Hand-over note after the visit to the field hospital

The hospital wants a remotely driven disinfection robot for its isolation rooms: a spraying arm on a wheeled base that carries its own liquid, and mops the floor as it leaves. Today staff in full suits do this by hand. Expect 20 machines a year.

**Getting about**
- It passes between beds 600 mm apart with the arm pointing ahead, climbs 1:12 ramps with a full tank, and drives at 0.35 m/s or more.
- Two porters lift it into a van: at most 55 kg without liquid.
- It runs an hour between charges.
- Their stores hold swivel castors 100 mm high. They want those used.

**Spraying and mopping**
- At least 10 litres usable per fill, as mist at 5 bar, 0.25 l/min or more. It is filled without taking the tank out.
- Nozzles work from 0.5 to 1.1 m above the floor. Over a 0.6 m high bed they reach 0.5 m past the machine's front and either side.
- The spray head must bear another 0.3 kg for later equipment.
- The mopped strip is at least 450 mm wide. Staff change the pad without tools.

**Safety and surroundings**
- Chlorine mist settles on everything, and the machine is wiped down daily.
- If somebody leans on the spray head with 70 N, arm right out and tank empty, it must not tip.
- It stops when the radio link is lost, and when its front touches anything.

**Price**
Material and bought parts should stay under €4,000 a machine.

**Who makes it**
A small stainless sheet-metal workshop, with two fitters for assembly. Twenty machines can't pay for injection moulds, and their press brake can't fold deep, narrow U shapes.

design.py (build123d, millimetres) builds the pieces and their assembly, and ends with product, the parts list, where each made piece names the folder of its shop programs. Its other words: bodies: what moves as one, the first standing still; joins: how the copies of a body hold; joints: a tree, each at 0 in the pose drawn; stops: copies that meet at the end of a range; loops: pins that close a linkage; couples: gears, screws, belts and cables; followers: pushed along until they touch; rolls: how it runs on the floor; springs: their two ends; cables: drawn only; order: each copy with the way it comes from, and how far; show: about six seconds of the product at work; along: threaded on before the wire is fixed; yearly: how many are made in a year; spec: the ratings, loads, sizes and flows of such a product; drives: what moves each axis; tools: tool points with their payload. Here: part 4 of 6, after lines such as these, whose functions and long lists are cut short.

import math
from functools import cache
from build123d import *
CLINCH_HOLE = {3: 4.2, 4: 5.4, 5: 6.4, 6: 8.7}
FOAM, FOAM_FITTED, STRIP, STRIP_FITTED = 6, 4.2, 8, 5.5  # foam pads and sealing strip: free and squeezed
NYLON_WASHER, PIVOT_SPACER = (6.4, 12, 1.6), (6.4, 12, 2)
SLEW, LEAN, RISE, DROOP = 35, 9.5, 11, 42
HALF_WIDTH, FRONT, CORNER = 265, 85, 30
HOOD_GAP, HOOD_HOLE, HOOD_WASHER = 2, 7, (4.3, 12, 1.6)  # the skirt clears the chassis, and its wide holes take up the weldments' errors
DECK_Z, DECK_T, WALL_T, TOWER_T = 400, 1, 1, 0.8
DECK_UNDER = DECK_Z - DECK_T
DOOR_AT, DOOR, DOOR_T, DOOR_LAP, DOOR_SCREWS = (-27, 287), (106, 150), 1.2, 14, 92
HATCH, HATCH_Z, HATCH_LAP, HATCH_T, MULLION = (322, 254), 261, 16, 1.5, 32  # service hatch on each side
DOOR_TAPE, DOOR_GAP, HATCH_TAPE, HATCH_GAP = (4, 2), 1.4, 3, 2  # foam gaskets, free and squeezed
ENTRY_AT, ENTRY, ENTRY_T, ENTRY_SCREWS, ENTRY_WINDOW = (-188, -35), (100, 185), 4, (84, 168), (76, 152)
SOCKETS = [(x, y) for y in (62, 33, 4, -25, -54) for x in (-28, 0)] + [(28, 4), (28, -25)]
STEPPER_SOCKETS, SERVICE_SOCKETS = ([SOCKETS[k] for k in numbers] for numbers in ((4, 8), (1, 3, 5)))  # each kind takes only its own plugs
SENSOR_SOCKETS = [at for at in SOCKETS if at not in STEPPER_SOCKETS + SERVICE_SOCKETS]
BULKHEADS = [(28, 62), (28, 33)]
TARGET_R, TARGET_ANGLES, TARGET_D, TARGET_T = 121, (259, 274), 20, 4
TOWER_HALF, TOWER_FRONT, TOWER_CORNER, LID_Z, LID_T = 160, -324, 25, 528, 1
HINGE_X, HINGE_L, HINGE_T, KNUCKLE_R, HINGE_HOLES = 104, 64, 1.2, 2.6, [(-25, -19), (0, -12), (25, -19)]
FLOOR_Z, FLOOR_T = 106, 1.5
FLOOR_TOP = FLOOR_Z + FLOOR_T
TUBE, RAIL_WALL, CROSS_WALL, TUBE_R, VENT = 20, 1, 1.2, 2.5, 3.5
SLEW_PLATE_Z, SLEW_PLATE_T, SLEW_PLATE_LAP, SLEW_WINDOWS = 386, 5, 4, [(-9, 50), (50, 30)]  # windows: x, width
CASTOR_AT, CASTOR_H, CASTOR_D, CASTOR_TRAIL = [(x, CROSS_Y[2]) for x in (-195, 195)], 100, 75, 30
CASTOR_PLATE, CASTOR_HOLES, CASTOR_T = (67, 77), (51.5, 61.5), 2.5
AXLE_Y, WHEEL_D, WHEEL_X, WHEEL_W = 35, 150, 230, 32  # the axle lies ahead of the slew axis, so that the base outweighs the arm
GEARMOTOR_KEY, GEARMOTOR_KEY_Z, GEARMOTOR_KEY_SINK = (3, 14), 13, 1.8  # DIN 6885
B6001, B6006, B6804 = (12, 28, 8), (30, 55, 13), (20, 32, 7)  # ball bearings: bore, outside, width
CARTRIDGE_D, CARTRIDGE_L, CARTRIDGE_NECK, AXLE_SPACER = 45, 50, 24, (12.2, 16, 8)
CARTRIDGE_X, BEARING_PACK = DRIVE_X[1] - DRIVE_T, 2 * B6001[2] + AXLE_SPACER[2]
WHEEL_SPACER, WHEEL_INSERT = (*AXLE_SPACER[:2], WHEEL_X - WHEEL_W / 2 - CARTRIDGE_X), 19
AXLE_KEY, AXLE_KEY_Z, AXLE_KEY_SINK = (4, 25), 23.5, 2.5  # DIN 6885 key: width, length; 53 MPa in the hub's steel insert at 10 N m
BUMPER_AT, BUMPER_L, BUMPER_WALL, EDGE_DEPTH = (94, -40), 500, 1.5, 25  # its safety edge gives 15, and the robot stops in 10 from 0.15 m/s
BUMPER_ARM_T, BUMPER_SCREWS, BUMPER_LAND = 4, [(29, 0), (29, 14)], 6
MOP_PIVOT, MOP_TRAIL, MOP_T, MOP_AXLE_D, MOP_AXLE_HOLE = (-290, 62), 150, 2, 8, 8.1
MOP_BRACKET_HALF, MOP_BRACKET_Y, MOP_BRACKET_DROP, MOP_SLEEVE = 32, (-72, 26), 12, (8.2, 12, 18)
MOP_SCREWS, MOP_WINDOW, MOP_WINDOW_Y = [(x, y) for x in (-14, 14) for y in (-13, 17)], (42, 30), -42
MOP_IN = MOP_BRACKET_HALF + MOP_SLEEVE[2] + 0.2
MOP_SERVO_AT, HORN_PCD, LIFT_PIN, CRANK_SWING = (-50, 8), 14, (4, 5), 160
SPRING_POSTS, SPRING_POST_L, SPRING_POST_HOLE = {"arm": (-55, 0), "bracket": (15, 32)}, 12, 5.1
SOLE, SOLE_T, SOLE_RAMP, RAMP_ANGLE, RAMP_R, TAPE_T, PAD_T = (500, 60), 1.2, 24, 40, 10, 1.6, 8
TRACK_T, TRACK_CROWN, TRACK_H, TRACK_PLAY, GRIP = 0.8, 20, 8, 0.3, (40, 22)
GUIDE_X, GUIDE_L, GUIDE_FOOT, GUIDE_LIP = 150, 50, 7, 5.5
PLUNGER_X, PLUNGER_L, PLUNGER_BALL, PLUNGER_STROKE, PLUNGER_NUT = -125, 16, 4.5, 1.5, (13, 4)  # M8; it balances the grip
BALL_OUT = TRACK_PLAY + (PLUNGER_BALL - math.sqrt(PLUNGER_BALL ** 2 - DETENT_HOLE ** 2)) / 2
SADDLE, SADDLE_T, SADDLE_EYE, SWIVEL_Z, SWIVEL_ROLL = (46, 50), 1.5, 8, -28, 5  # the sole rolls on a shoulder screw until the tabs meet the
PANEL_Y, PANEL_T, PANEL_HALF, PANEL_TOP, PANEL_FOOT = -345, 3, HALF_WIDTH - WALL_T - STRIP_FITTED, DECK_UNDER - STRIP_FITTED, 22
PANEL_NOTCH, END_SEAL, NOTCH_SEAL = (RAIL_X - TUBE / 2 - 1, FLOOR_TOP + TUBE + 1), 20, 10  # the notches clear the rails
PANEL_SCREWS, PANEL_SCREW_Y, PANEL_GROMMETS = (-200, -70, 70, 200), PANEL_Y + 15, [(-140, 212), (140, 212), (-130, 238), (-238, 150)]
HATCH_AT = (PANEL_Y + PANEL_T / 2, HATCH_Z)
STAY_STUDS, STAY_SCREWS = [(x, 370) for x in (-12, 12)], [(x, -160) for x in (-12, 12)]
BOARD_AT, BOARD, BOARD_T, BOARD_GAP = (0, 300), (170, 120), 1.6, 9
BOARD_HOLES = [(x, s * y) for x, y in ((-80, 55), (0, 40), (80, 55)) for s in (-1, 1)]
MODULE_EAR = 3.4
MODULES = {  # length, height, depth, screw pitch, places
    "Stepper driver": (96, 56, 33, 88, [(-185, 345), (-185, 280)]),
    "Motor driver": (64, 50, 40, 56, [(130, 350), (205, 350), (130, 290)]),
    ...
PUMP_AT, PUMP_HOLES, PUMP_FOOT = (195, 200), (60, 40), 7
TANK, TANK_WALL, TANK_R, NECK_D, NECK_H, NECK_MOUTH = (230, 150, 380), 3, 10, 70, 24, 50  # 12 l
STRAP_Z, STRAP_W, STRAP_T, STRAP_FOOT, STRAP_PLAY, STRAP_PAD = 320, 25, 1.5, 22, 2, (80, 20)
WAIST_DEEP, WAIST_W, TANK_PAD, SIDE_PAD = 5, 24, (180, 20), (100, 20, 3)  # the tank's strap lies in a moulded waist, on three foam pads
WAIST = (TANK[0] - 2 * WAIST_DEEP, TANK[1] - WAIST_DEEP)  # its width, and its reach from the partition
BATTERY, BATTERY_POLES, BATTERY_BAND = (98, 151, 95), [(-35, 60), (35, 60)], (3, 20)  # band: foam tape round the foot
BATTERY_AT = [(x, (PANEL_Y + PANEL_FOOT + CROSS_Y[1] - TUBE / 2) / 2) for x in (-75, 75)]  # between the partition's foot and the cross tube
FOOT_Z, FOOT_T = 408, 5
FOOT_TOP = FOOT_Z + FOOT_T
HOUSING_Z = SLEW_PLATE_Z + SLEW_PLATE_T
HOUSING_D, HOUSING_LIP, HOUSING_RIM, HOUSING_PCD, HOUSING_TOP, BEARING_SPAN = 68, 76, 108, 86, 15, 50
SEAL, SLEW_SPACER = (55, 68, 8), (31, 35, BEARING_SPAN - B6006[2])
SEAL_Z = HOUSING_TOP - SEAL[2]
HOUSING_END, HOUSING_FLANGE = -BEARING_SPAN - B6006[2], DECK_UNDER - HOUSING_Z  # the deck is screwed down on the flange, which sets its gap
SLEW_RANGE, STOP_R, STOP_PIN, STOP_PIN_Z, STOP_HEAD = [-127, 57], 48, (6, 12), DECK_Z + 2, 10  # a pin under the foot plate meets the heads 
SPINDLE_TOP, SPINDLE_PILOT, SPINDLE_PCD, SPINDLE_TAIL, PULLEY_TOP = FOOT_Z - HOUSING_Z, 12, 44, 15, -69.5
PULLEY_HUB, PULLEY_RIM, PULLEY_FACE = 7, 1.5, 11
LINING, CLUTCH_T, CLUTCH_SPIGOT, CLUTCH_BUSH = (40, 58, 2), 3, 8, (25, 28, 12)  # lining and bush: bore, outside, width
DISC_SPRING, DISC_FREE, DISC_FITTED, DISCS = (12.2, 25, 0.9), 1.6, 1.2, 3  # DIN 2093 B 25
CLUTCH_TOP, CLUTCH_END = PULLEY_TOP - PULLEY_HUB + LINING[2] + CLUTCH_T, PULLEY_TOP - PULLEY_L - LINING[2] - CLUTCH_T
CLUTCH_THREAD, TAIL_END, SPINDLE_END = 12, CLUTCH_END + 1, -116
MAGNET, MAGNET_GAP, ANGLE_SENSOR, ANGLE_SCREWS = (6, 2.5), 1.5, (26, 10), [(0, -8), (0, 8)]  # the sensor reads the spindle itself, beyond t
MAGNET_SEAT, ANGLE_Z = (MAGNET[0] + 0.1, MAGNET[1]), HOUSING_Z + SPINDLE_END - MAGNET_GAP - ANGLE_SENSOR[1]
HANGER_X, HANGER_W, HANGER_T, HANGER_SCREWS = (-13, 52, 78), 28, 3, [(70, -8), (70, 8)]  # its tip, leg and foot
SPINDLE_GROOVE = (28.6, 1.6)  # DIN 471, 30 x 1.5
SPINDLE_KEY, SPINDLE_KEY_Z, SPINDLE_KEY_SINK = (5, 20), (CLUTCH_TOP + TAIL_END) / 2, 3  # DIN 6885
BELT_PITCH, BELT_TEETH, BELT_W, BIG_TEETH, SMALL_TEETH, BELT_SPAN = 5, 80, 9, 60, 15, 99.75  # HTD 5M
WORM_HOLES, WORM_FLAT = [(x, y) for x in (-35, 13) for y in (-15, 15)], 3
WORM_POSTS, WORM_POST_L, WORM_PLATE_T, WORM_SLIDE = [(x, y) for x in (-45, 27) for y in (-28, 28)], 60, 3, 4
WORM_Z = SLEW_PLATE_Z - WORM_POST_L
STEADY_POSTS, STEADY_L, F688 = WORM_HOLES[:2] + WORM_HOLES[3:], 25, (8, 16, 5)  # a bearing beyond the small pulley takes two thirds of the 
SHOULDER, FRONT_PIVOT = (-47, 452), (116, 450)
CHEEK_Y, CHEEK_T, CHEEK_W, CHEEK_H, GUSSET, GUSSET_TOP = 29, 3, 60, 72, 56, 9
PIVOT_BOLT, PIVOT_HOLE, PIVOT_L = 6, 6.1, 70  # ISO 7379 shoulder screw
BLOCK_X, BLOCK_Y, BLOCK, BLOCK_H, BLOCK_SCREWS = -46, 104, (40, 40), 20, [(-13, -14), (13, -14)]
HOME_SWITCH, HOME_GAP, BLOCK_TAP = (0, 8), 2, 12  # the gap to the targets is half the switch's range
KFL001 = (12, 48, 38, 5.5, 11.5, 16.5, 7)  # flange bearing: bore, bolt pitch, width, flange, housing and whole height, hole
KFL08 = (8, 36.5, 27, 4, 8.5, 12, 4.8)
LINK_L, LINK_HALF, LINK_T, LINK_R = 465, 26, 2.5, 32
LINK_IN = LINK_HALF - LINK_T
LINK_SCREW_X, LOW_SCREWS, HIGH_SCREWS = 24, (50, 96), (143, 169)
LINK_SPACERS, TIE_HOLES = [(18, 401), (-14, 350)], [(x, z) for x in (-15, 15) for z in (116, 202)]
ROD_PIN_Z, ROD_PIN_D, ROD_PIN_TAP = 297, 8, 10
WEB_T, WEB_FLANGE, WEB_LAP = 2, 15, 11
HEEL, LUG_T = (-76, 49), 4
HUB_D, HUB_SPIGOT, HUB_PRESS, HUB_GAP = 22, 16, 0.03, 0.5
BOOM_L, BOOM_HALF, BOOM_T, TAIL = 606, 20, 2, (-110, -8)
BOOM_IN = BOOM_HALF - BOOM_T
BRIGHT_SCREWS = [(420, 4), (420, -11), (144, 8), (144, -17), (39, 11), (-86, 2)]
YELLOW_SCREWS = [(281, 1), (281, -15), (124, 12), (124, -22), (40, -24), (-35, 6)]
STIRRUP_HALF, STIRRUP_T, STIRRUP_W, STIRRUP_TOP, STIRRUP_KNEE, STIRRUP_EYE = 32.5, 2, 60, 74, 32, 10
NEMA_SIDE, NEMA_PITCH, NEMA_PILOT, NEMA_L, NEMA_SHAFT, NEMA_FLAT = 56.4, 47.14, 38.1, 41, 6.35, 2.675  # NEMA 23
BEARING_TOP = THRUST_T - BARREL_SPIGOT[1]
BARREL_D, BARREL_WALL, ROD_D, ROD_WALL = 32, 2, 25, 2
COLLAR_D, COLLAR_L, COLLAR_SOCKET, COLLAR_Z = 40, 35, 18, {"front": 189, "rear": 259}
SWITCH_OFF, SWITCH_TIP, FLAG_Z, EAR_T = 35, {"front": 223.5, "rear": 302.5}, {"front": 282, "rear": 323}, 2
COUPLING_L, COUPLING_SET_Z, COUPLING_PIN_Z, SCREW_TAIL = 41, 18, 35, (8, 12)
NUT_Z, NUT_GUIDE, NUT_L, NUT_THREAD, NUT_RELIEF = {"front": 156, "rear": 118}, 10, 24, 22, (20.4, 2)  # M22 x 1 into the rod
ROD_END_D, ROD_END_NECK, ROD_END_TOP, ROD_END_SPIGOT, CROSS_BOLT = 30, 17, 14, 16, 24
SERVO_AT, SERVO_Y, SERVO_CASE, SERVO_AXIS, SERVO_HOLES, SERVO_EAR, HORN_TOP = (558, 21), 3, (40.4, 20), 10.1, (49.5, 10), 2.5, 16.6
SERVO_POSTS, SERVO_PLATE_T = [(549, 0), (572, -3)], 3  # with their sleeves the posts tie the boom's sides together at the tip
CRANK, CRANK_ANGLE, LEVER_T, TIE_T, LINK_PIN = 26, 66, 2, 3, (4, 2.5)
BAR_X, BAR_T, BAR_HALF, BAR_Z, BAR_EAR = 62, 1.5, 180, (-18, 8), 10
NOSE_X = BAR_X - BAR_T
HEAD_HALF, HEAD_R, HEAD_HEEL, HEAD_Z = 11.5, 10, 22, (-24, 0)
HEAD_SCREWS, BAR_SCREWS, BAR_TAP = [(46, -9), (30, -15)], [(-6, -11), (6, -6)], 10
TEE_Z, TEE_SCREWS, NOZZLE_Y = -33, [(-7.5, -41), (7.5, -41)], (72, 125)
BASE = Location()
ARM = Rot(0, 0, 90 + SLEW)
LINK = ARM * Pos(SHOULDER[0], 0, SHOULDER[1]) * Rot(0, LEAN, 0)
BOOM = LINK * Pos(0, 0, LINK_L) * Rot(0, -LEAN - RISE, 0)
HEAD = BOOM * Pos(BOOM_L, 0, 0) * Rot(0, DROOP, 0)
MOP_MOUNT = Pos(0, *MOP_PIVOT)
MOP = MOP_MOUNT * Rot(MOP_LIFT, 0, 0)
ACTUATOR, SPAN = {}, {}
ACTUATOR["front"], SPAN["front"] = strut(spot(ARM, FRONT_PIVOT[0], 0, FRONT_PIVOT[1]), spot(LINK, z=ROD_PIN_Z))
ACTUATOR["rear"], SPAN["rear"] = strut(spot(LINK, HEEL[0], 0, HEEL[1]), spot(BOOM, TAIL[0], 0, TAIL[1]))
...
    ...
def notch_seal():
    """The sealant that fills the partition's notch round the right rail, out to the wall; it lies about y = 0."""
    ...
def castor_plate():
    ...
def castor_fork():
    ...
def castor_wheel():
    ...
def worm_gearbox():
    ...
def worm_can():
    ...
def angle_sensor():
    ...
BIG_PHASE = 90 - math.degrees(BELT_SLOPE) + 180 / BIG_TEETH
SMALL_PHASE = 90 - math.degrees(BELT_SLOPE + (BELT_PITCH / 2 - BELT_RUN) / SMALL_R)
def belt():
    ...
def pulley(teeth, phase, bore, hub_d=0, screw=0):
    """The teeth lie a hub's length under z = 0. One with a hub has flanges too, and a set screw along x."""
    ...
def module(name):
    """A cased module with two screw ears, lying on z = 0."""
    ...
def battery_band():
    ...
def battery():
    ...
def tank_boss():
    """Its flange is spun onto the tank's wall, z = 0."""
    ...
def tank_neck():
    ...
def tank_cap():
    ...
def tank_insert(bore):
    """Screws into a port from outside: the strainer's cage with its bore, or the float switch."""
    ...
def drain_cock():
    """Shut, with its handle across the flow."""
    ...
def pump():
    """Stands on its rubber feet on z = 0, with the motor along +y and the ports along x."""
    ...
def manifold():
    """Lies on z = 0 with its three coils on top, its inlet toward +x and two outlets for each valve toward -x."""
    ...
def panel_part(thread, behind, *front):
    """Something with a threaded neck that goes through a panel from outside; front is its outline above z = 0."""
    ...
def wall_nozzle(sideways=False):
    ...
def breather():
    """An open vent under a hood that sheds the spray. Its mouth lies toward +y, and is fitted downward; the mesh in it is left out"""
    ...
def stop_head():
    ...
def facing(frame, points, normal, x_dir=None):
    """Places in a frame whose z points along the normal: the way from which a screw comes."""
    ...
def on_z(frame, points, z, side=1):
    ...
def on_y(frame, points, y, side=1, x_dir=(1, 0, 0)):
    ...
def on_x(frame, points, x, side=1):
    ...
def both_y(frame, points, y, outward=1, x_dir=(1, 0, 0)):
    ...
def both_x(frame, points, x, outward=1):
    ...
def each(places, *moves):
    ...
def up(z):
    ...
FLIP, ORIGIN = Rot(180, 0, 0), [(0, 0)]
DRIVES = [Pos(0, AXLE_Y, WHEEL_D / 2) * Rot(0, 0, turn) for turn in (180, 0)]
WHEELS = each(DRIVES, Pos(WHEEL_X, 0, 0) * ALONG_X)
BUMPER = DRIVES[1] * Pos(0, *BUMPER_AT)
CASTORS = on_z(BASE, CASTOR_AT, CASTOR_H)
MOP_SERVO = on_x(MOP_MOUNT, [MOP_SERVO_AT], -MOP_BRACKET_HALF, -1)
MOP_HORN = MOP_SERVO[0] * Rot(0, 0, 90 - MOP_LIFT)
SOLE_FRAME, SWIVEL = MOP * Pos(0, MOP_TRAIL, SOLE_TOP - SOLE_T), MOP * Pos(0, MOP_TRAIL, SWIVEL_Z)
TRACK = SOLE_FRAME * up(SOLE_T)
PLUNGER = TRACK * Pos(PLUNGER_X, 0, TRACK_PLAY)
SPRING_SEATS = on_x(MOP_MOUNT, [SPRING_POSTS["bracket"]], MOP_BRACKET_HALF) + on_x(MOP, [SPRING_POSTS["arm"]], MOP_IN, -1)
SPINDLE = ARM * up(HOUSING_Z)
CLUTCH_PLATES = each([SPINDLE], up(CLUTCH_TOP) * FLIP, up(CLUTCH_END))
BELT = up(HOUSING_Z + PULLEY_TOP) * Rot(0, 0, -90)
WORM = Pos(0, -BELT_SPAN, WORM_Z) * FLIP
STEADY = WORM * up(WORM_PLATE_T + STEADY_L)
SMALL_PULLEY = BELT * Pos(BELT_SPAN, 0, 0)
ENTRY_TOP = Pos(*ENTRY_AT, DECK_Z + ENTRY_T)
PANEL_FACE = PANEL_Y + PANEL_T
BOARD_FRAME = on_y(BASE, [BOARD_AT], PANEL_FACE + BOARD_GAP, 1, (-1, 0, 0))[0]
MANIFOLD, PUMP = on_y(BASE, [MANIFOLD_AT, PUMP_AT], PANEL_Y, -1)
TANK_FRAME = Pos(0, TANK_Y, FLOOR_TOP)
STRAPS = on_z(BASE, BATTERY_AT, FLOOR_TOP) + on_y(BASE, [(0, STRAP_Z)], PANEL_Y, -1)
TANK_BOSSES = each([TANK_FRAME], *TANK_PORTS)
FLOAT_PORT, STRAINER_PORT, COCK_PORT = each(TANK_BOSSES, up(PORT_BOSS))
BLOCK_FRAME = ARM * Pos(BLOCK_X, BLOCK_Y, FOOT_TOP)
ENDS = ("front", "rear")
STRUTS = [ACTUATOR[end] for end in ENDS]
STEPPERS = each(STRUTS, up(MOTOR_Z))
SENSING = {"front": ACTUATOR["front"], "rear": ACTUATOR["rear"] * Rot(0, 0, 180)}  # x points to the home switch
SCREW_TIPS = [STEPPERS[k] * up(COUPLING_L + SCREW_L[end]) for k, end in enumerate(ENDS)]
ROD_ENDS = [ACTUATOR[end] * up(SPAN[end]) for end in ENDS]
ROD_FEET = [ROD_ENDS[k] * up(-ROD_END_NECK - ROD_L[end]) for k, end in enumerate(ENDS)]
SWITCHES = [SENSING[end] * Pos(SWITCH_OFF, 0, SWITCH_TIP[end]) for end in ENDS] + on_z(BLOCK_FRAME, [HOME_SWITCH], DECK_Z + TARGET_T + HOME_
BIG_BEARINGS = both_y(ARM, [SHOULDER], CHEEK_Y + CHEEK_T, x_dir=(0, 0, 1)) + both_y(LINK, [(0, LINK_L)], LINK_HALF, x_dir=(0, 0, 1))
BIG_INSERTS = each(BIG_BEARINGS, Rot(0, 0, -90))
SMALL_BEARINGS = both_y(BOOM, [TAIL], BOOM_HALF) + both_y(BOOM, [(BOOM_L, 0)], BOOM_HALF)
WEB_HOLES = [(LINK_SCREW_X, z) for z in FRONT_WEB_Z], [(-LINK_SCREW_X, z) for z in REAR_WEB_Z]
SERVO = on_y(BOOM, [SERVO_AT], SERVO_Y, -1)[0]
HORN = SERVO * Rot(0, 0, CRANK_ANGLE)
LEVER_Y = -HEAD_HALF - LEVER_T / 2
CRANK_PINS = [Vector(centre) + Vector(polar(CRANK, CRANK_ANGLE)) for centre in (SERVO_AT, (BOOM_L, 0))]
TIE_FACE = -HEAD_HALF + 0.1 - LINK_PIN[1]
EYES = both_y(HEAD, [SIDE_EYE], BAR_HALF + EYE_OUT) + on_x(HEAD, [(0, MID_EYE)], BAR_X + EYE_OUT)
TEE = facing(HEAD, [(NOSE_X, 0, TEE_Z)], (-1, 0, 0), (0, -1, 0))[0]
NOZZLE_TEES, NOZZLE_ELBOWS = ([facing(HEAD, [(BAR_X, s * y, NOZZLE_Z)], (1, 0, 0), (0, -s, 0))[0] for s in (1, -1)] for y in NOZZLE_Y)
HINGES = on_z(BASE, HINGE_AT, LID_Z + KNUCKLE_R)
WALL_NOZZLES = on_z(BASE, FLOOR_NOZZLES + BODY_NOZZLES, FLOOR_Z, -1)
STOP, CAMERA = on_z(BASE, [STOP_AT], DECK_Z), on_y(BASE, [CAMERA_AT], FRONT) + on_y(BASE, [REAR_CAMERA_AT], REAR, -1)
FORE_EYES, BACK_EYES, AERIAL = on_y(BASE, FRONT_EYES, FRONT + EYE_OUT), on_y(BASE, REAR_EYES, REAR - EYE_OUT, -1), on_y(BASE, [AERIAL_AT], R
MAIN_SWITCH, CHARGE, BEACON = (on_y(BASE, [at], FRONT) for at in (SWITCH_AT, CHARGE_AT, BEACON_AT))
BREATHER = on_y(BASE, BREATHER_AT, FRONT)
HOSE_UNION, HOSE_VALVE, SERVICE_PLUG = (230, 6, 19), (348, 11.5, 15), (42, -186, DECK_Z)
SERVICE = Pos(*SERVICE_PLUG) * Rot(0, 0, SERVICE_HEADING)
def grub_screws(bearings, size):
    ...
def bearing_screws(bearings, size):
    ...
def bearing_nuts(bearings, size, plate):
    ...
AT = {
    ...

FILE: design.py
    "Tyre": WHEELS,
    "Axle washer": each(WHEELS, up(WHEEL_W / 2)),
    "Axle screw": each(WHEELS, up(WHEEL_W / 2 + END_WASHER[2])),
    "Mudguard": [Pos(s * WHEEL_X, AXLE_Y, WHEEL_D / 2) for s in (-1, 1)],
    "Castor plate": CASTORS,
    "Castor fork": CASTORS,
    "Castor wheel": CASTORS,
    "Castor screw": on_z(BASE, CASTOR_SCREWS, CASTOR_H - CASTOR_T, -1),
    # Bumper
    "Bumper": [BUMPER * ALONG_X],
    "Bumper arm": [DRIVES[1] * Pos(s * (CARTRIDGE_X - BUMPER_ARM_T / 2), 0, 0) for s in (-1, 1)],
    "Bumper screw": both_x(DRIVES[1], BUMPER_SCREWS, CARTRIDGE_X - BUMPER_ARM_T, -1),
    "Bumper plug": both_x(BUMPER, ORIGIN, BUMPER_L / 2),
    "Safety edge": on_y(BUMPER, ORIGIN, TUBE / 2),
    # Mop
    "Mop bracket": [MOP_MOUNT],
    "Mop bracket screw": on_z(MOP_MOUNT, MOP_SCREWS, FLOOR_Z - MOP_PIVOT[1] - MOP_T, -1),
    "Mop servo": MOP_SERVO,
    "Mop servo base": MOP_SERVO,
    "Mop horn": [MOP_HORN],
    "Lift pin": [MOP_HORN * Pos(HORN_PCD / 2, 0, HORN_TOP + LIFT_PIN[1])],
    "Mop servo screw": on_z(MOP_SERVO[0], SERVO_EARS, SERVO_EAR),
    "Mop servo nut": on_z(MOP_SERVO[0], SERVO_EARS, -MOP_T, -1),
    "Mop arm": [MOP],
    "Mop axle": [MOP * ALONG_X],
    "Mop sleeve": both_x(MOP, ORIGIN, MOP_IN, -1),
    "Mop axle screw": both_x(MOP, ORIGIN, MOP_IN + MOP_T),
    "Spring post": each(SPRING_SEATS, up(SPRING_POST_L)),
    "Spring post nut": each(SPRING_SEATS, up(-MOP_T) * FLIP),
    "Mop spring": facing(BASE, SPRING_ENDS[:1], SPRING_ENDS[1] - SPRING_ENDS[0], (1, 0, 0)),
    "Mop pivot": on_y(SWIVEL, ORIGIN, SADDLE[1] / 2),
    "Mop washer": both_y(SWIVEL, ORIGIN, SADDLE[1] / 2 - SADDLE_T, -1),
    "Mop pivot nut": on_y(SWIVEL, ORIGIN, -SADDLE[1] / 2, -1),
    "Mop saddle": [TRACK * up(TRACK_H)],
    "Mop track": [TRACK],
    "Mop plunger": [PLUNGER],
    "Mop plunger ball": [PLUNGER * up(-BALL_OUT)],
    "Mop plunger nut": each([TRACK * Pos(PLUNGER_X, 0, TRACK_H)], BASE, up(-TRACK_T) * FLIP),
    "Mop guide": [TRACK * Pos(s * GUIDE_X, 0, 0) * Rot(0, 0, turn) for s in (-1, 1) for turn in (0, 180)],
    "Mop sole": [SOLE_FRAME],
    "Hook tape": [SOLE_FRAME],
    "Mop pad": [SOLE_FRAME],
    # Slew unit
    "Slew housing": [up(HOUSING_Z)],
    "Slew housing screw": on_z(BASE, circle_of(HOUSING_PCD, 4, 45), SLEW_PLATE_Z, -1),
    "Slew bearing outer": each([SPINDLE], up(-B6006[2]), up(HOUSING_END)),
    "Slew bearing inner": each([SPINDLE], up(-B6006[2]), up(HOUSING_END)),
    "Slew spacer": [SPINDLE * up(-BEARING_SPAN)],
    "Slew seal": [SPINDLE * up(SEAL_Z)],
    "Spindle": [SPINDLE],
    "Spindle circlip": [SPINDLE * up(HOUSING_END - 1.5)],
    "Spindle key": [SPINDLE * Pos(SPINDLE_TAIL / 2 - SPINDLE_KEY_SINK, 0, SPINDLE_KEY_Z)],
    "Large pulley": [SPINDLE * up(PULLEY_TOP)],
    "Clutch bush": [SPINDLE * up((CLUTCH_TOP + CLUTCH_END - CLUTCH_BUSH[2]) / 2)],
    "Clutch plate": CLUTCH_PLATES,
    "Clutch lining": each(CLUTCH_PLATES, up(CLUTCH_T)),
    "Disc spring": [SPINDLE * up(CLUTCH_END - k * DISC_FITTED) * (up(-DISC_FITTED) if k % 2 else FLIP) for k in range(DISCS)],
    "Clutch nut": [SPINDLE * up(CLUTCH_END - DISCS * DISC_FITTED) * FLIP],
    "Angle magnet": [SPINDLE * up(SPINDLE_END)],
    "Angle sensor": [up(ANGLE_Z)],
    "Angle sensor screw": on_z(BASE, ANGLE_SCREWS, ANGLE_Z - HANGER_T, -1),
    "Sensor hanger": [BASE],
    "Sensor hanger screw": on_z(BASE, HANGER_SCREWS, SLEW_PLATE_Z - HANGER_T, -1),
    "Small pulley": [SMALL_PULLEY],
    "Small pulley screw": [SMALL_PULLEY * up(-PULLEY_HUB / 2) * ALONG_X * up(WORM_FLAT + 6)],
    "Belt": [BELT * up(-PULLEY_HUB - PULLEY_RIM - PULLEY_FACE / 2)],
    "Motor plate": [Pos(0, -BELT_SPAN, WORM_Z - WORM_PLATE_T)],
    "Motor post": on_z(BASE, WORM_POST_AT, WORM_Z),
    "Motor post foot screw": on_z(BASE, WORM_POST_AT, WORM_Z - WORM_PLATE_T, -1),
    "Motor post head screw": on_z(BASE, WORM_POST_AT, HOUSING_Z),
    "Slew gearbox": [WORM],
    "Slew motor": [WORM],
    "Slew motor shaft": [WORM * Rot(0, 0, 90)],
    "Slew motor screw": on_z(WORM, WORM_HOLES[2:3], WORM_PLATE_T),
    "Steady post": on_z(WORM, STEADY_POSTS, WORM_PLATE_T),
    "Steady plate": [STEADY],
    "Steady screw": on_z(STEADY, STEADY_POSTS, WORM_PLATE_T),
    "Steady bearing outer": [STEADY * FLIP],
    "Steady bearing inner": [STEADY * up(-1.1)],
    "Pulley stub": [STEADY * up(4) * FLIP],
    # Electrics and liquid
    "Partition": [BASE],
    "Partition nut": on_z(BASE, PANEL_FIXINGS, FLOOR_TOP + PANEL_T),
    "Wet side nut": on_y(BASE, WET_SCREWS, PANEL_FACE),
    "Partition seal": [Pos(0, PANEL_Y + 14, DECK_UNDER - STRIP)],
    "Partition end seal": both_x(BASE, [(PANEL_Y + 4, (PANEL_NOTCH[1] + DECK_UNDER) / 2)], HALF_WIDTH - WALL_T, -1),
    "Partition stay": [BASE],
    "Stay stud": on_y(BASE, STAY_STUDS, PANEL_Y),
    "Stay stud nut": on_y(BASE, STAY_STUDS, PANEL_FACE + PANEL_T),
    "Stay nut": on_z(BASE, STAY_SCREWS, SLEW_PLATE_Z - PANEL_T, -1),
    "Stay screw": on_z(BASE, STAY_SCREWS, HOUSING_Z),
    "Partition screw": on_z(BASE, PANEL_FIXINGS, FLOOR_Z, -1),
    "Partition grommet": on_y(BASE, PANEL_GROMMETS, PANEL_Y),
    "Controller board": [BOARD_FRAME],
    "Board standoff": on_z(BOARD_FRAME, BOARD_HOLES, -PANEL_T - BOARD_GAP),
    "Board screw": on_z(BOARD_FRAME, BOARD_HOLES, BOARD_T),
    "Stepper driver": on_y(BASE, MODULES["Stepper driver"][4], PANEL_FACE, 1, (-1, 0, 0)),
    "Motor driver": on_y(BASE, MODULES["Motor driver"][4], PANEL_FACE, 1, (-1, 0, 0)),
    "Contactor": on_y(BASE, MODULES["Contactor"][4], PANEL_FACE, 1, (-1, 0, 0)),
    "Fuse block": on_y(BASE, MODULES["Fuse block"][4], PANEL_FACE, 1, (-1, 0, 0)),
    "Distribution block": on_y(BASE, MODULES["Distribution block"][4], PANEL_FACE, 1, (-1, 0, 0)),
    "Receiver": on_y(BASE, MODULES["Receiver"][4], PANEL_FACE, 1, (-1, 0, 0)),
    "Module screw": on_y(BASE, MODULE_SCREWS, PANEL_FACE + MODULE_EAR),
    "Valve manifold": [MANIFOLD],
    "Valve screw": on_y(BASE, VALVE_SCREWS, PANEL_Y - MODULE_EAR, -1),
    "Pump": [PUMP],
    "Pump screw": on_y(BASE, grid(PUMP_HOLES, PUMP_AT), PANEL_Y - PUMP_FOOT, -1),
    "Battery": on_z(BASE, BATTERY_AT, FLOOR_TOP),
    "Battery band": on_z(BASE, BATTERY_AT, FLOOR_TOP),
    "Battery strap": STRAPS[:2],
    "Battery strap screw": on_z(BASE, BATTERY_SCREWS, FLOOR_TOP + STRAP_T),
    "Tank": [TANK_FRAME],
    "Tank boss": TANK_BOSSES,
    "Tank neck": [TANK_FRAME * up(TANK[2])],
    "Tank cap": [TANK_FRAME * up(TANK[2] + NECK_H)],
    "Float switch": [FLOAT_PORT],
    "Strainer": [STRAINER_PORT],
    "Strainer mesh": [STRAINER_PORT * up(-58)],
    "Drain cock": [COCK_PORT],
    "Tank strap": STRAPS[2:],
    "Tank strap screw": on_y(BASE, TANK_SCREWS, PANEL_Y - STRAP_T, -1),
    "Strap pad": each(STRAPS[:2], up(BATTERY[2] + FOAM_FITTED) * FLIP),
    "Tank pad": each(STRAPS[2:], up(WAIST[1] + FOAM_FITTED) * FLIP),
    "Tank side pad": each(STRAPS[2:], *[Pos(s * (WAIST[0] / 2 + STRAP_PLAY), 0, WAIST[1] / 2) * Rot(0, -90 * s, 0) for s in (-1, 1)]),
    "Floor nozzle": WALL_NOZZLES[:2],
    "Floor nozzle nut": each(WALL_NOZZLES[:2], up(-FLOOR_T) * FLIP),
    # Hood
    "Deck": [up(DECK_UNDER)],
    "Front wall": [BASE],
    "Rear wall": [BASE],
    "Deck screw": on_z(BASE, DECK_SCREWS, DECK_Z),
    "Hood shim": both_x(BASE, HOOD_HOLES, HALF_WIDTH - WALL_T, -1),
    "Hood washer": both_x(BASE, HOOD_HOLES, HALF_WIDTH),
    "Hood screw": both_x(BASE, HOOD_HOLES, HALF_WIDTH + HOOD_WASHER[2]),
    "Skirt seal": [BASE],
    "Notch seal": [Pos(0, PANEL_Y + NOTCH_SEAL / 2, 0) * Rot(0, 0, turn) for turn in (180, 0)],
    "Door gasket": both_x(BASE, [DOOR_AT], HALF_WIDTH),
    "Door": both_x(BASE, [DOOR_AT], HALF_WIDTH + DOOR_GAP),
    "Door nut": both_x(BASE, DOOR_HOLES, HALF_WIDTH - WALL_T, -1),
    "Door screw": both_x(BASE, DOOR_HOLES, HALF_WIDTH + DOOR_GAP + DOOR_T),
    "Hatch gasket": both_x(BASE, [HATCH_AT], HALF_WIDTH),
    "Hatch": both_x(BASE, [HATCH_AT], HALF_WIDTH + HATCH_GAP),
    "Hatch nut": both_x(BASE, HATCH_SCREWS, HALF_WIDTH - WALL_T, -1),
    "Hatch screw": both_x(BASE, HATCH_SCREWS, HALF_WIDTH + HATCH_GAP + HATCH_T),
    "Tank housing": [Pos(0, TOWER_Y, DECK_Z) * Rot(0, 0, turn) for turn in (0, 180)],
    "Lid": [up(LID_Z - LID_T)],
    "Hinge fixed leaf": HINGES,
    "Hinge moving leaf": HINGES,
    "Lid screw": on_z(BASE, LID_SCREWS, LID_Z + HINGE_T),
    "Lid nut": on_z(BASE, LID_SCREWS, LID_Z - LID_T, -1),
    "Deck nut": on_z(BASE, grid(ENTRY_SCREWS, ENTRY_AT) + TARGETS, DECK_UNDER, -1),
    "Target": on_z(BASE, TARGETS, DECK_Z),
    "Target screw": on_z(BASE, TARGETS, DECK_Z + TARGET_T),
    "Entry plate": [ENTRY_TOP * up(-ENTRY_T)],
    "Entry screw": on_z(ENTRY_TOP, grid(ENTRY_SCREWS), 0),
    "Socket": on_z(ENTRY_TOP, SENSOR_SOCKETS, 0),
    "Plug": on_z(ENTRY_TOP, SENSOR_SOCKETS, 0),
    "Power socket": on_z(ENTRY_TOP, STEPPER_SOCKETS, 0),
    "Power plug": on_z(ENTRY_TOP, STEPPER_SOCKETS, 0),
    "Data socket": on_z(ENTRY_TOP, SERVICE_SOCKETS, 0),
    "Data plug": on_z(ENTRY_TOP, SERVICE_SOCKETS, 0),
    "Bulkhead": on_z(ENTRY_TOP, BULKHEADS, 0),
    "Bulkhead collar": on_z(ENTRY_TOP, BULKHEADS, BULKHEAD_H),
    "Entry nut": on_z(ENTRY_TOP, SOCKETS + BULKHEADS, -ENTRY_T, -1),
    "Service plug": [SERVICE],
    "Service cap": [SERVICE],
    "Body nozzle": WALL_NOZZLES[2:],
    "Body nozzle nut": each(WALL_NOZZLES[2:], up(-FLOOR_T) * FLIP),
    "Stop button": STOP,
    "Stop head": STOP,
    "Stop nut": each(STOP, up(-DECK_T) * FLIP),
    "Main switch": MAIN_SWITCH,
    "Main switch nut": each(MAIN_SWITCH, up(-WALL_T) * FLIP),
    "Charge socket": CHARGE,
    "Charge socket nut": each(CHARGE, up(-WALL_T) * FLIP),
    "Beacon": BEACON,
    "Beacon nut": each(BEACON, up(-WALL_T) * FLIP),
    "Aerial": AERIAL,
    "Rear wall nut": each(AERIAL, up(-WALL_T) * FLIP),
    "Camera": CAMERA,
    "Camera nut": each(CAMERA, up(-WALL_T) * FLIP),
    "Breather": BREATHER,
    "Breather nut": each(BREATHER, up(-WALL_T) * FLIP),
    "Front infrared switch": FORE_EYES,
    "Front infrared switch ends": FORE_EYES,
    "Front infrared nut": each(FORE_EYES, up(-EYE_OUT), up(-EYE_OUT - WALL_T) * FLIP),
    "Rear infrared switch": BACK_EYES,
    "Rear infrared switch ends": BACK_EYES,
    "Rear infrared nut": each(BACK_EYES, up(-EYE_OUT), up(-EYE_OUT - WALL_T) * FLIP),
    # Turret
    "Foot plate": [ARM * up(FOOT_Z)],
    "Foot screw": on_z(ARM, circle_of(SPINDLE_PCD, 6), FOOT_TOP),
    "Stop pin": [ARM * Pos(-STOP_R, 0, STOP_PIN_Z)],
    "Cheek": [ARM * Pos(SHOULDER[0], 0, FOOT_TOP) * Rot(0, 0, turn) * Pos(0, CHEEK_Y, 0) for turn in (0, 180)],
    "Clevis": [ARM * up(FOOT_TOP)],
    "Switch block": [BLOCK_FRAME],
    "Switch block screw": on_z(BLOCK_FRAME, BLOCK_SCREWS, -FOOT_T, -1),
    "Home switch": SWITCHES,
    "Home switch ends": SWITCHES,
    "Home switch nut": [at for end in ENDS for at in each([SENSING[end] * Pos(SWITCH_OFF, 0, COLLAR_Z[end])], BASE, up(-EAR_T) * FLIP)] + on_z(BLOCK_FRAME, [HOME_SWITCH], BLOCK_H),
    # Pivots
    "Large bearing housing": BIG_BEARINGS,
    "Large bearing insert": BIG_INSERTS,
    "Large bearing grub": grub_screws(BIG_INSERTS, KFL001),
    "Large bearing screw": bearing_screws(BIG_BEARINGS, KFL001),
    "Large bearing nut": bearing_nuts(BIG_BEARINGS[:2], KFL001, CHEEK_T) + bearing_nuts(BIG_BEARINGS[2:], KFL001, LINK_T),
    "Small bearing housing": SMALL_BEARINGS,
    "Small bearing insert": SMALL_BEARINGS,
    "Small bearing grub": grub_screws(SMALL_BEARINGS, KFL08),
    "Small bearing screw": bearing_screws(SMALL_BEARINGS, KFL08),
    "Small bearing nut": bearing_nuts(SMALL_BEARINGS, KFL08, BOOM_T),
    "Shoulder pin": [LINK * ALONG_Y],
    "Elbow pin": [BOOM * ALONG_Y],
    "Boom pin": on_y(BOOM, BOOM_BEARINGS, 0),
    "Shoulder hub": [LINK * ALONG_Y],
    "Elbow hub": on_y(BOOM, ORIGIN, 0, 1, (0, 0, 1)),
    "Hub screw": [LINK * ALONG_X * up(HUB_D / 2), BOOM * up(HUB_D / 2)],
    # Lower link
    "Link side": [LINK * Pos(0, s * (LINK_HALF - LINK_T / 2), 0) for s in (1, -1)],
    "Front web": [LINK],
    "Rear web": [LINK * Rot(0, 0, 180)],
    "Web screw": both_y(LINK, WEB_HOLES[0] + WEB_HOLES[1], LINK_HALF),
    "Web nut": [at for web in WEB_HOLES for at in both_y(LINK, web, LINK_IN - WEB_T, -1)],
    "Heel lug": [LINK * Pos(0, s * (LINK_IN - LUG_T / 2), 0) for s in (1, -1)],
    "Heel screw": both_y(LINK, [(-LINK_SCREW_X, z) for z in LOW_SCREWS], LINK_HALF),
    "Link spacer": on_y(LINK, LINK_SPACERS, 0),
    "Link spacer screw": both_y(LINK, LINK_SPACERS, LINK_HALF),
    "Rod pin": on_y(LINK, [(0, ROD_PIN_Z)], 0),
    "Rod pin screw": both_y(LINK, [(0, ROD_PIN_Z)], LINK_HALF),
    "Rod pin sleeve": both_y(LINK, [(0, ROD_PIN_Z)], LINK_IN, -1),
    "Heel sleeve": both_y(LINK, [HEEL], LINK_IN),
    # Boom
    "Boom side": [BOOM * Pos(0, s * (BOOM_HALF - BOOM_T / 2), 0) for s in (1, -1)],
    "Boom spacer": on_y(BOOM, BRIGHT_SCREWS + YELLOW_SCREWS, 0),
    "Boom screw": both_y(BOOM, BRIGHT_SCREWS, BOOM_HALF),
    "Yellow screw": both_y(BOOM, YELLOW_SCREWS, BOOM_HALF),
    # Actuators
    "Stirrup": each(STRUTS, BASE, Rot(0, 0, 180)),
    "Pivot bolt": [at for frame in STRUTS for at in on_y(frame, ORIGIN, PIVOT_L / 2)],
    "Pivot washer": [at for frame in STRUTS for at in both_y(frame, ORIGIN, PIVOT_L / 2 - PIVOT_SPACER[2])],
    "Pivot nut": [at for frame in STRUTS for at in on_y(frame, ORIGIN, -PIVOT_L / 2, -1)],
    "Stepper": STEPPERS,
    "Stepper cap": STEPPERS,
    "Stepper plug": STEPPERS,
    "Stepper shaft": STEPPERS,
    "Stepper screw": [at for frame in STRUTS for at in on_z(frame, grid((NEMA_PITCH, NEMA_PITCH)), STIRRUP_TOP)],
    "Thrust plate": STEPPERS,

    "Thrust bearing outer": each(STEPPERS, up(BEARING_TOP - B6804[2])),
    "Thrust bearing inner": each(STEPPERS, up(BEARING_TOP - B6804[2])),
    "Coupling": STEPPERS,
    "Coupling circlip": each(STEPPERS, up(BEARING_TOP - B6804[2] - 1.2)),
    "Coupling screw": each(STEPPERS, up(COUPLING_SET_Z) * ALONG_X * up(NEMA_FLAT + 8)),
    "Coupling pin": each(STEPPERS, up(COUPLING_PIN_Z) * ALONG_Y * up(-10)),
    "Short lead screw": each(STEPPERS[:1], up(COUPLING_L)),
    "Lead screw": each(STEPPERS[1:], up(COUPLING_L)),
    "Stop washer": SCREW_TIPS,
    "Stop washer screw": each(SCREW_TIPS, up(STOP_WASHER[2])),
    "Drive nut": each(ROD_FEET, up(-NUT_GUIDE)),
    "Front barrel": [STEPPERS[0] * up(BEARING_TOP)],
    "Rear barrel": [STEPPERS[1] * up(BEARING_TOP)],
    "Front rod": ROD_FEET[:1],
    "Rear rod": ROD_FEET[1:],
    "Collar": [ACTUATOR[end] * up(COLLAR_Z[end]) for end in ENDS],
    "Switch ear": [SENSING[end] * up(COLLAR_Z[end] - EAR_T) for end in ENDS],
    "Flag": [SENSING[end] * up(FLAG_Z[end]) for end in ENDS],
    "Rod end": ROD_ENDS,
    "Rod end screw": [ROD_ENDS[1] * up(ROD_END_TOP)],
    "Cross bolt": [at for frame in ROD_ENDS for at in on_x(frame, [(0, -CROSS_BOLT)], ROD_D / 2)],
    "Cross nut": [at for frame in ROD_ENDS for at in on_x(frame, [(0, -CROSS_BOLT)], -ROD_D / 2, -1)],
    # Head
    "Servo plate": [BOOM * Pos(0, SERVO_Y + SERVO_PLATE_T / 2, 0)],
    "Servo post": on_y(BOOM, SERVO_POSTS, (SERVO_Y - BOOM_IN) / 2),
    "Servo post screw": on_y(BOOM, SERVO_POSTS, -BOOM_HALF, -1),
    "Servo sleeve": on_y(BOOM, SERVO_POSTS, SERVO_Y + SERVO_PLATE_T),
    "Servo sleeve screw": on_y(BOOM, SERVO_POSTS, BOOM_HALF),
    "Head servo": [SERVO],
    "Head servo base": [SERVO],
    "Head horn": [HORN],
    "Head servo screw": on_z(SERVO, SERVO_EARS, SERVO_EAR),
    "Tie rod": [BOOM * Pos(CRANK_PINS[0].X, TIE_FACE - TIE_T / 2, CRANK_PINS[0].Y) * Rot(0, math.degrees(math.asin(SERVO_AT[1] / TIE_ROD_L)), 0)],
    "Tie pin": on_y(BOOM, [(p.X, p.Y) for p in CRANK_PINS], -HEAD_HALF + 0.1),
    "Head block": [HEAD],
    "Head block screw": [HEAD * up(HEAD_R)],
    "Long head sleeve": on_y(HEAD, ORIGIN, HEAD_HALF),
    "Short head sleeve": on_y(HEAD, ORIGIN, -HEAD_HALF - LEVER_T, -1),
    "Head lever": [HEAD * Pos(0, LEVER_Y, 0)],
    "Lever screw": on_y(HEAD, HEAD_SCREWS, HEAD_HALF),
    "Lever nut": on_y(HEAD, HEAD_SCREWS, -HEAD_HALF - LEVER_T, -1),
    "Head plate": [HEAD * Pos(NOSE_X, 0, 0)],
    "Spray bar": [HEAD],
    "Spray bar screw": on_x(HEAD, BAR_SCREWS, BAR_X + BAR_T),
    "Infrared switch": EYES,
    "Infrared switch ends": EYES,
    "Infrared nut": each(EYES, up(-EYE_OUT), up(-EYE_OUT - BAR_T) * FLIP),
    "Hose tee": [TEE],
    "Hose tee collars": [TEE],
    "Hose tee screw": on_x(HEAD, TEE_SCREWS, NOSE_X - 5, -1),
    "Hose tee nut": on_x(HEAD, TEE_SCREWS, BAR_X),
    "Nozzle tee": NOZZLE_TEES,
    "Nozzle elbow": NOZZLE_ELBOWS,
    "Mist nozzle": each(NOZZLE_TEES + NOZZLE_ELBOWS, up(BAR_T)),
    "Hose union": [BOOM * Pos(*HOSE_UNION) * ALONG_X],
    "Anti-drip valve": [BOOM * Pos(*HOSE_VALVE) * ALONG_X],
}


def placed(piece, places):
    return [place * piece for place in places]


if __name__ == "__main__":
    assembly = Compound(children=[
        *placed(make_floor(), AT["Floor"]),  # Floor
        *placed(make_castor_pad(), AT["Castor pad"]),  # Castor pad
        *placed(make_rail(), AT["Rail"]),  # Rail
        *placed(tube_plug(RAIL_WALL), AT["Rail plug"]),  # Rail plug
        *placed(rivet_nut(), AT["Rail nut"]),  # Rail nut
        *placed(make_front_tube(), AT["Front tube"]),  # Front tube
        *placed(make_cross_tube(), AT["Cross tube"]),  # Cross tube
        *placed(make_stringer(), AT["Stringer"]),  # Stringer
        *placed(make_post(), AT["Post"]),  # Post
        *placed(make_slew_plate(), AT["Slew plate"]),  # Slew plate
        *placed(grommet(FLOOR_T), AT["Floor grommet"]),  # Floor grommet
        *placed(clinch_nut(5), AT["Drive bracket nut"]),  # Drive bracket nut
        *placed(clinch_nut(6), AT["Castor nut"]),  # Castor nut
        *placed(clinch_nut(4), AT["Floor nut"]),  # Floor nut
        *placed(make_drive_bracket(), AT["Drive bracket"]),  # Drive bracket
        *placed(button_screw(5, 10), AT["Drive bracket screw"]),  # Drive bracket screw
        *placed(gearbox(), AT["Wheel gearbox"]),  # Wheel gearbox
        *placed(gearmotor_can(), AT["Wheel motor"]),  # Wheel motor
        *placed(gearmotor_shaft(), AT["Wheel motor shaft"]),  # Wheel motor shaft
        *placed(key(GEARMOTOR_KEY), AT["Wheel motor key"]),  # Wheel motor key
        *placed(cap_screw(4, 60), AT["Wheel motor screw"]),  # Wheel motor screw
        *placed(make_axle_housing(), AT["Axle housing"]),  # Axle housing
        *placed(outer_ring(B6001), AT["Axle bearing outer"]),  # Axle bearing outer
        *placed(inner_ring(B6001), AT["Axle bearing inner"]),  # Axle bearing inner
        *placed(ring(*AXLE_SPACER), AT["Axle spacer"]),  # Axle spacer
        *placed(make_axle(), AT["Axle"]),  # Axle
        *placed(make_axle_bush(), AT["Axle bush"]),  # Axle bush
        *placed(key(AXLE_KEY), AT["Axle key"]),  # Axle key
        *placed(ring(*WHEEL_SPACER), AT["Wheel spacer"]),  # Wheel spacer
        *placed(wheel_insert(), AT["Wheel insert"]),  # Wheel insert
        *placed(wheel_hub(), AT["Wheel hub"]),  # Wheel hub
        *placed(tyre(), AT["Tyre"]),  # Tyre
        *placed(ring(*END_WASHER), AT["Axle washer"]),  # Axle washer
        *placed(button_screw(5, 10), AT["Axle screw"]),  # Axle screw
        *placed(make_mudguard(), AT["Mudguard"]),  # Mudguard
        *placed(castor_plate(), AT["Castor plate"]),  # Castor plate
        *placed(castor_fork(), AT["Castor fork"]),  # Castor fork
        *placed(castor_wheel(), AT["Castor wheel"]),  # Castor wheel
        *placed(button_screw(6, 14), AT["Castor screw"]),  # Castor screw
        *placed(make_bumper(), AT["Bumper"]),  # Bumper
        *placed(make_bumper_arm(), AT["Bumper arm"]),  # Bumper arm
        *placed(cap_screw(5, 8), AT["Bumper screw"]),  # Bumper screw
        *placed(tube_plug(BUMPER_WALL), AT["Bumper plug"]),  # Bumper plug
        *placed(safety_edge(), AT["Safety edge"]),  # Safety edge
        *placed(make_mop_bracket(), AT["Mop bracket"]),  # Mop bracket
        *placed(button_screw(4, 6), AT["Mop bracket screw"]),  # Mop bracket screw
        *placed(servo_case(), AT["Mop servo"]),  # Mop servo
        *placed(servo_base(), AT["Mop servo base"]),  # Mop servo base
        *placed(servo_output(disc=True), AT["Mop horn"]),  # Mop horn
        *placed(shoulder_screw(*LIFT_PIN, 3, 3), AT["Lift pin"]),  # Lift pin
        *placed(button_screw(3, 10), AT["Mop servo screw"]),  # Mop servo screw
        *placed(lock_nut(3), AT["Mop servo nut"]),  # Mop servo nut
        *placed(make_mop_arm(), AT["Mop arm"]),  # Mop arm
        *placed(make_mop_axle(), AT["Mop axle"]),  # Mop axle
        *placed(ring(*MOP_SLEEVE), AT["Mop sleeve"]),  # Mop sleeve
        *placed(button_screw(5, 10), AT["Mop axle screw"]),  # Mop axle screw
        *placed(shoulder_screw(PIVOT_BOLT, SPRING_POST_L, 5, 9.5), AT["Spring post"]),  # Spring post
        *placed(lock_nut(5), AT["Spring post nut"]),  # Spring post nut
        *placed(make_mop_spring(), AT["Mop spring"]),  # Mop spring
        *placed(shoulder_screw(PIVOT_BOLT, SADDLE[1], 5, 9.5), AT["Mop pivot"]),  # Mop pivot
        *placed(ring(*NYLON_WASHER), AT["Mop washer"]),  # Mop washer
        *placed(lock_nut(5), AT["Mop pivot nut"]),  # Mop pivot nut
        *placed(make_mop_saddle(), AT["Mop saddle"]),  # Mop saddle
        *placed(make_mop_track(), AT["Mop track"]),  # Mop track
        *placed(plunger_body(), AT["Mop plunger"]),  # Mop plunger
        *placed(plunger_ball(), AT["Mop plunger ball"]),  # Mop plunger ball
        *placed(nut(8, *PLUNGER_NUT), AT["Mop plunger nut"]),  # Mop plunger nut
        *placed(make_mop_guide(), AT["Mop guide"]),  # Mop guide
        *placed(make_mop_sole(), AT["Mop sole"]),  # Mop sole
        *placed(under_sole(TAPE_T), AT["Hook tape"]),  # Hook tape
        *placed(make_mop_pad(), AT["Mop pad"]),  # Mop pad
        *placed(make_slew_housing(), AT["Slew housing"]),  # Slew housing
        *placed(cap_screw(5, 12), AT["Slew housing screw"]),  # Slew housing screw
        *placed(outer_ring(B6006), AT["Slew bearing outer"]),  # Slew bearing outer
        *placed(inner_ring(B6006), AT["Slew bearing inner"]),  # Slew bearing inner
        *placed(make_slew_spacer(), AT["Slew spacer"]),  # Slew spacer
        *placed(ring(*SEAL), AT["Slew seal"]),  # Slew seal
        *placed(make_spindle(), AT["Spindle"]),  # Spindle
        *placed(circlip(SPINDLE_GROOVE[0], 36, 1.5), AT["Spindle circlip"]),  # Spindle circlip
        *placed(key(SPINDLE_KEY), AT["Spindle key"]),  # Spindle key
        *placed(pulley(BIG_TEETH, BIG_PHASE - 180 - SLEW, CLUTCH_BUSH[1]), AT["Large pulley"]),  # Large pulley
        *placed(ring(*CLUTCH_BUSH), AT["Clutch bush"]),  # Clutch bush
        *placed(make_clutch_plate(), AT["Clutch plate"]),  # Clutch plate
        *placed(ring(*LINING), AT["Clutch lining"]),  # Clutch lining
        *placed(disc_spring(), AT["Disc spring"]),  # Disc spring
        *placed(lock_nut(CLUTCH_THREAD), AT["Clutch nut"]),  # Clutch nut
        *placed(dowel(*MAGNET), AT["Angle magnet"]),  # Angle magnet
        *placed(angle_sensor(), AT["Angle sensor"]),  # Angle sensor
        *placed(button_screw(3, 8), AT["Angle sensor screw"]),  # Angle sensor screw
        *placed(make_sensor_hanger(), AT["Sensor hanger"]),  # Sensor hanger
        *placed(button_screw(4, 8), AT["Sensor hanger screw"]),  # Sensor hanger screw
        *placed(pulley(SMALL_TEETH, SMALL_PHASE, 8, 18, 5), AT["Small pulley"]),  # Small pulley
        *placed(set_screw(5, 6), AT["Small pulley screw"]),  # Small pulley screw
        *placed(belt(), AT["Belt"]),  # Belt
        *placed(make_motor_plate(), AT["Motor plate"]),  # Motor plate
        *placed(nut(4, 7, WORM_POST_L), AT["Motor post"]),  # Motor post
        *placed(button_screw(4, 10), AT["Motor post foot screw"]),  # Motor post foot screw
        *placed(button_screw(4, 10), AT["Motor post head screw"]),  # Motor post head screw
        *placed(worm_gearbox(), AT["Slew gearbox"]),  # Slew gearbox
        *placed(worm_can(), AT["Slew motor"]),  # Slew motor
        *placed(flatted_shaft(8, WORM_FLAT, -30, 3, 15), AT["Slew motor shaft"]),  # Slew motor shaft
        *placed(button_screw(4, 8), AT["Slew motor screw"]),  # Slew motor screw
        *placed(male_standoff(STEADY_L), AT["Steady post"]),  # Steady post
        *placed(make_steady_plate(), AT["Steady plate"]),  # Steady plate
        *placed(button_screw(4, 10), AT["Steady screw"]),  # Steady screw
        *placed(flanged_ring(F688), AT["Steady bearing outer"]),  # Steady bearing outer
        *placed(inner_ring(F688), AT["Steady bearing inner"]),  # Steady bearing inner
        *placed(dowel(8, 16), AT["Pulley stub"]),  # Pulley stub
        *placed(make_partition(), AT["Partition"]),  # Partition
        *placed(clinch_nut(4), AT["Partition nut"]),  # Partition nut
        *placed(clinch_nut(4), AT["Wet side nut"]),  # Wet side nut
        *placed(foam(2 * (HALF_WIDTH - WALL_T - STRIP), 10, STRIP), AT["Partition seal"]),  # Partition seal
        *placed(foam(END_SEAL, DECK_UNDER - PANEL_NOTCH[1], STRIP), AT["Partition end seal"]),  # Partition end seal
        *placed(make_partition_stay(), AT["Partition stay"]),  # Partition stay
        *placed(stud(4, 12), AT["Stay stud"]),  # Stay stud
        *placed(lock_nut(4), AT["Stay stud nut"]),  # Stay stud nut
        *placed(clinch_nut(4), AT["Stay nut"]),  # Stay nut
        *placed(button_screw(4, 12), AT["Stay screw"]),  # Stay screw
        *placed(button_screw(4, 8), AT["Partition screw"]),  # Partition screw
        *placed(grommet(PANEL_T), AT["Partition grommet"]),  # Partition grommet
        *placed(make_controller_board(), AT["Controller board"]),  # Controller board
        *placed(ring(3, CLINCH_HOLE[3], PANEL_T + BOARD_GAP), AT["Board standoff"]),  # Board standoff
        *placed(button_screw(3, 6), AT["Board screw"]),  # Board screw
        *placed(module("Stepper driver"), AT["Stepper driver"]),  # Stepper driver
        *placed(module("Motor driver"), AT["Motor driver"]),  # Motor driver
        *placed(module("Contactor"), AT["Contactor"]),  # Contactor
        *placed(module("Fuse block"), AT["Fuse block"]),  # Fuse block
        *placed(module("Distribution block"), AT["Distribution block"]),  # Distribution block
        *placed(module("Receiver"), AT["Receiver"]),  # Receiver
        *placed(button_screw(3, 6), AT["Module screw"]),  # Module screw
        *placed(manifold(), AT["Valve manifold"]),  # Valve manifold
        *placed(button_screw(4, 10), AT["Valve screw"]),  # Valve screw
        *placed(pump(), AT["Pump"]),  # Pump
        *placed(button_screw(4, 12), AT["Pump screw"]),  # Pump screw
        *placed(battery(), AT["Battery"]),  # Battery
        *placed(battery_band(), AT["Battery band"]),  # Battery band
        *placed(make_battery_strap(), AT["Battery strap"]),  # Battery strap
        *placed(button_screw(4, 6), AT["Battery strap screw"]),  # Battery strap screw
        *placed(make_tank(), AT["Tank"]),  # Tank
        *placed(tank_boss(), AT["Tank boss"]),  # Tank boss
        *placed(tank_neck(), AT["Tank neck"]),  # Tank neck
        *placed(tank_cap(), AT["Tank cap"]),  # Tank cap
        *placed(tank_insert(0), AT["Float switch"]),  # Float switch
        *placed(tank_insert(6), AT["Strainer"]),  # Strainer
        *placed(ring(14, 14.6, 44), AT["Strainer mesh"]),  # Strainer mesh
        *placed(drain_cock(), AT["Drain cock"]),  # Drain cock
        *placed(make_tank_strap(), AT["Tank strap"]),  # Tank strap
        *placed(button_screw(4, 8), AT["Tank strap screw"]),  # Tank strap screw
        *placed(foam(*STRAP_PAD), AT["Strap pad"]),  # Strap pad
        *placed(foam(*TANK_PAD), AT["Tank pad"]),  # Tank pad
        *placed(foam(*SIDE_PAD), AT["Tank side pad"]),  # Tank side pad
        *placed(wall_nozzle(), AT["Floor nozzle"]),  # Floor nozzle
        *placed(nut(12, *SWITCH_NUT), AT["Floor nozzle nut"]),  # Floor nozzle nut
        *placed(make_deck(), AT["Deck"]),  # Deck
        *placed(make_front_wall(), AT["Front wall"]),  # Front wall
        *placed(make_rear_wall(), AT["Rear wall"]),  # Rear wall
        *placed(cap_screw(6, 8), AT["Deck screw"]),  # Deck screw
        *placed(ring(*HOOD_WASHER[:2], HOOD_GAP), AT["Hood shim"]),  # Hood shim
        *placed(ring(*HOOD_WASHER), AT["Hood washer"]),  # Hood washer
        *placed(button_screw(4, 16), AT["Hood screw"]),  # Hood screw
        *placed(skirt_seal(), AT["Skirt seal"]),  # Skirt seal
        *placed(notch_seal(), AT["Notch seal"]),  # Notch seal
        *placed(door_gasket(), AT["Door gasket"]),  # Door gasket
        *placed(make_door(), AT["Door"]),  # Door
        *placed(clinch_nut(4), AT["Door nut"]),  # Door nut
        *placed(button_screw(4, 6), AT["Door screw"]),  # Door screw
        *placed(hatch_gasket(), AT["Hatch gasket"]),  # Hatch gasket
        *placed(make_hatch(), AT["Hatch"]),  # Hatch
        *placed(clinch_nut(4), AT["Hatch nut"]),  # Hatch nut
        *placed(button_screw(4, 8), AT["Hatch screw"]),  # Hatch screw
        *placed(make_tank_housing(), AT["Tank housing"]),  # Tank housing
        *placed(make_lid(), AT["Lid"]),  # Lid
        *placed(hinge_leaf(fixed=True), AT["Hinge fixed leaf"]),  # Hinge fixed leaf
        *placed(hinge_leaf(fixed=False), AT["Hinge moving leaf"]),  # Hinge moving leaf
        *placed(button_screw(3, 4), AT["Lid screw"]),  # Lid screw
        *placed(clinch_nut(3), AT["Lid nut"]),  # Lid nut
        *placed(clinch_nut(5), AT["Deck nut"]),  # Deck nut
        *placed(make_target(), AT["Target"]),  # Target
        *placed(sunk_screw(8), AT["Target screw"]),  # Target screw
        *placed(make_entry_plate(), AT["Entry plate"]),  # Entry plate
        *placed(button_screw(5, 8), AT["Entry screw"]),  # Entry screw
        *placed(panel_socket(circle_of(5, 4, 45) + ORIGIN), AT["Socket"]),  # Socket
        *placed(cable_plug(), AT["Plug"]),  # Plug
        *placed(panel_socket(circle_of(5.8, 4)), AT["Power socket"]),  # Power socket
        *placed(cable_plug(), AT["Power plug"]),  # Power plug
        *placed(panel_socket(circle_of(5.5, 7) + ORIGIN), AT["Data socket"]),  # Data socket
        *placed(cable_plug(), AT["Data plug"]),  # Data plug
        *placed(bulkhead(), AT["Bulkhead"]),  # Bulkhead
        *placed(release_collar(13, 6), AT["Bulkhead collar"]),  # Bulkhead collar
        *placed(nut(12, 14, 3), AT["Entry nut"]),  # Entry nut
        *placed(service_plug(), AT["Service plug"]),  # Service plug
        *placed(service_plug(cap=True), AT["Service cap"]),  # Service cap
        *placed(wall_nozzle(sideways=True), AT["Body nozzle"]),  # Body nozzle
        *placed(nut(12, *SWITCH_NUT), AT["Body nozzle nut"]),  # Body nozzle nut
        *placed(panel_part(22, 45, (29.5, 0), (29.5, 11, 1)), AT["Stop button"]),  # Stop button
        *placed(stop_head(), AT["Stop head"]),  # Stop head
        *placed(nut(22, 27, 6), AT["Stop nut"]),  # Stop nut
        *placed(panel_part(22, 40, (29.5, 0), (29.5, 10, 1), (14, 10), (14, 22, 1)), AT["Main switch"]),  # Main switch
        *placed(nut(22, 27, 6), AT["Main switch nut"]),  # Main switch nut
        *placed(panel_part(12, 18, (16, 0), (16, 8, 1)), AT["Charge socket"]),  # Charge socket
        *placed(nut(12, *SWITCH_NUT), AT["Charge socket nut"]),  # Charge socket nut
        *placed(panel_part(22, 38, (29.5, 0), (29.5, 14, 3)), AT["Beacon"]),  # Beacon
        *placed(nut(22, 27, 6), AT["Beacon nut"]),  # Beacon nut
        *placed(panel_part(12, 12, (18, 0), (18, 6, 1), (10, 6), (10, 30, 3)), AT["Aerial"]),  # Aerial
        *placed(nut(12, *SWITCH_NUT), AT["Rear wall nut"]),  # Rear wall nut
        *placed(panel_part(18, 24, (24, 0), (24, 16, 3)), AT["Camera"]),  # Camera
        *placed(nut(18, 24, 4), AT["Camera nut"]),  # Camera nut
        *placed(breather(), AT["Breather"]),  # Breather
        *placed(nut(BREATHER_NECK[0], *BREATHER_NUT), AT["Breather nut"]),  # Breather nut
        *placed(eye_barrel(), AT["Front infrared switch"]),  # Front infrared switch
        *placed(eye_ends(), AT["Front infrared switch ends"]),  # Front infrared switch ends
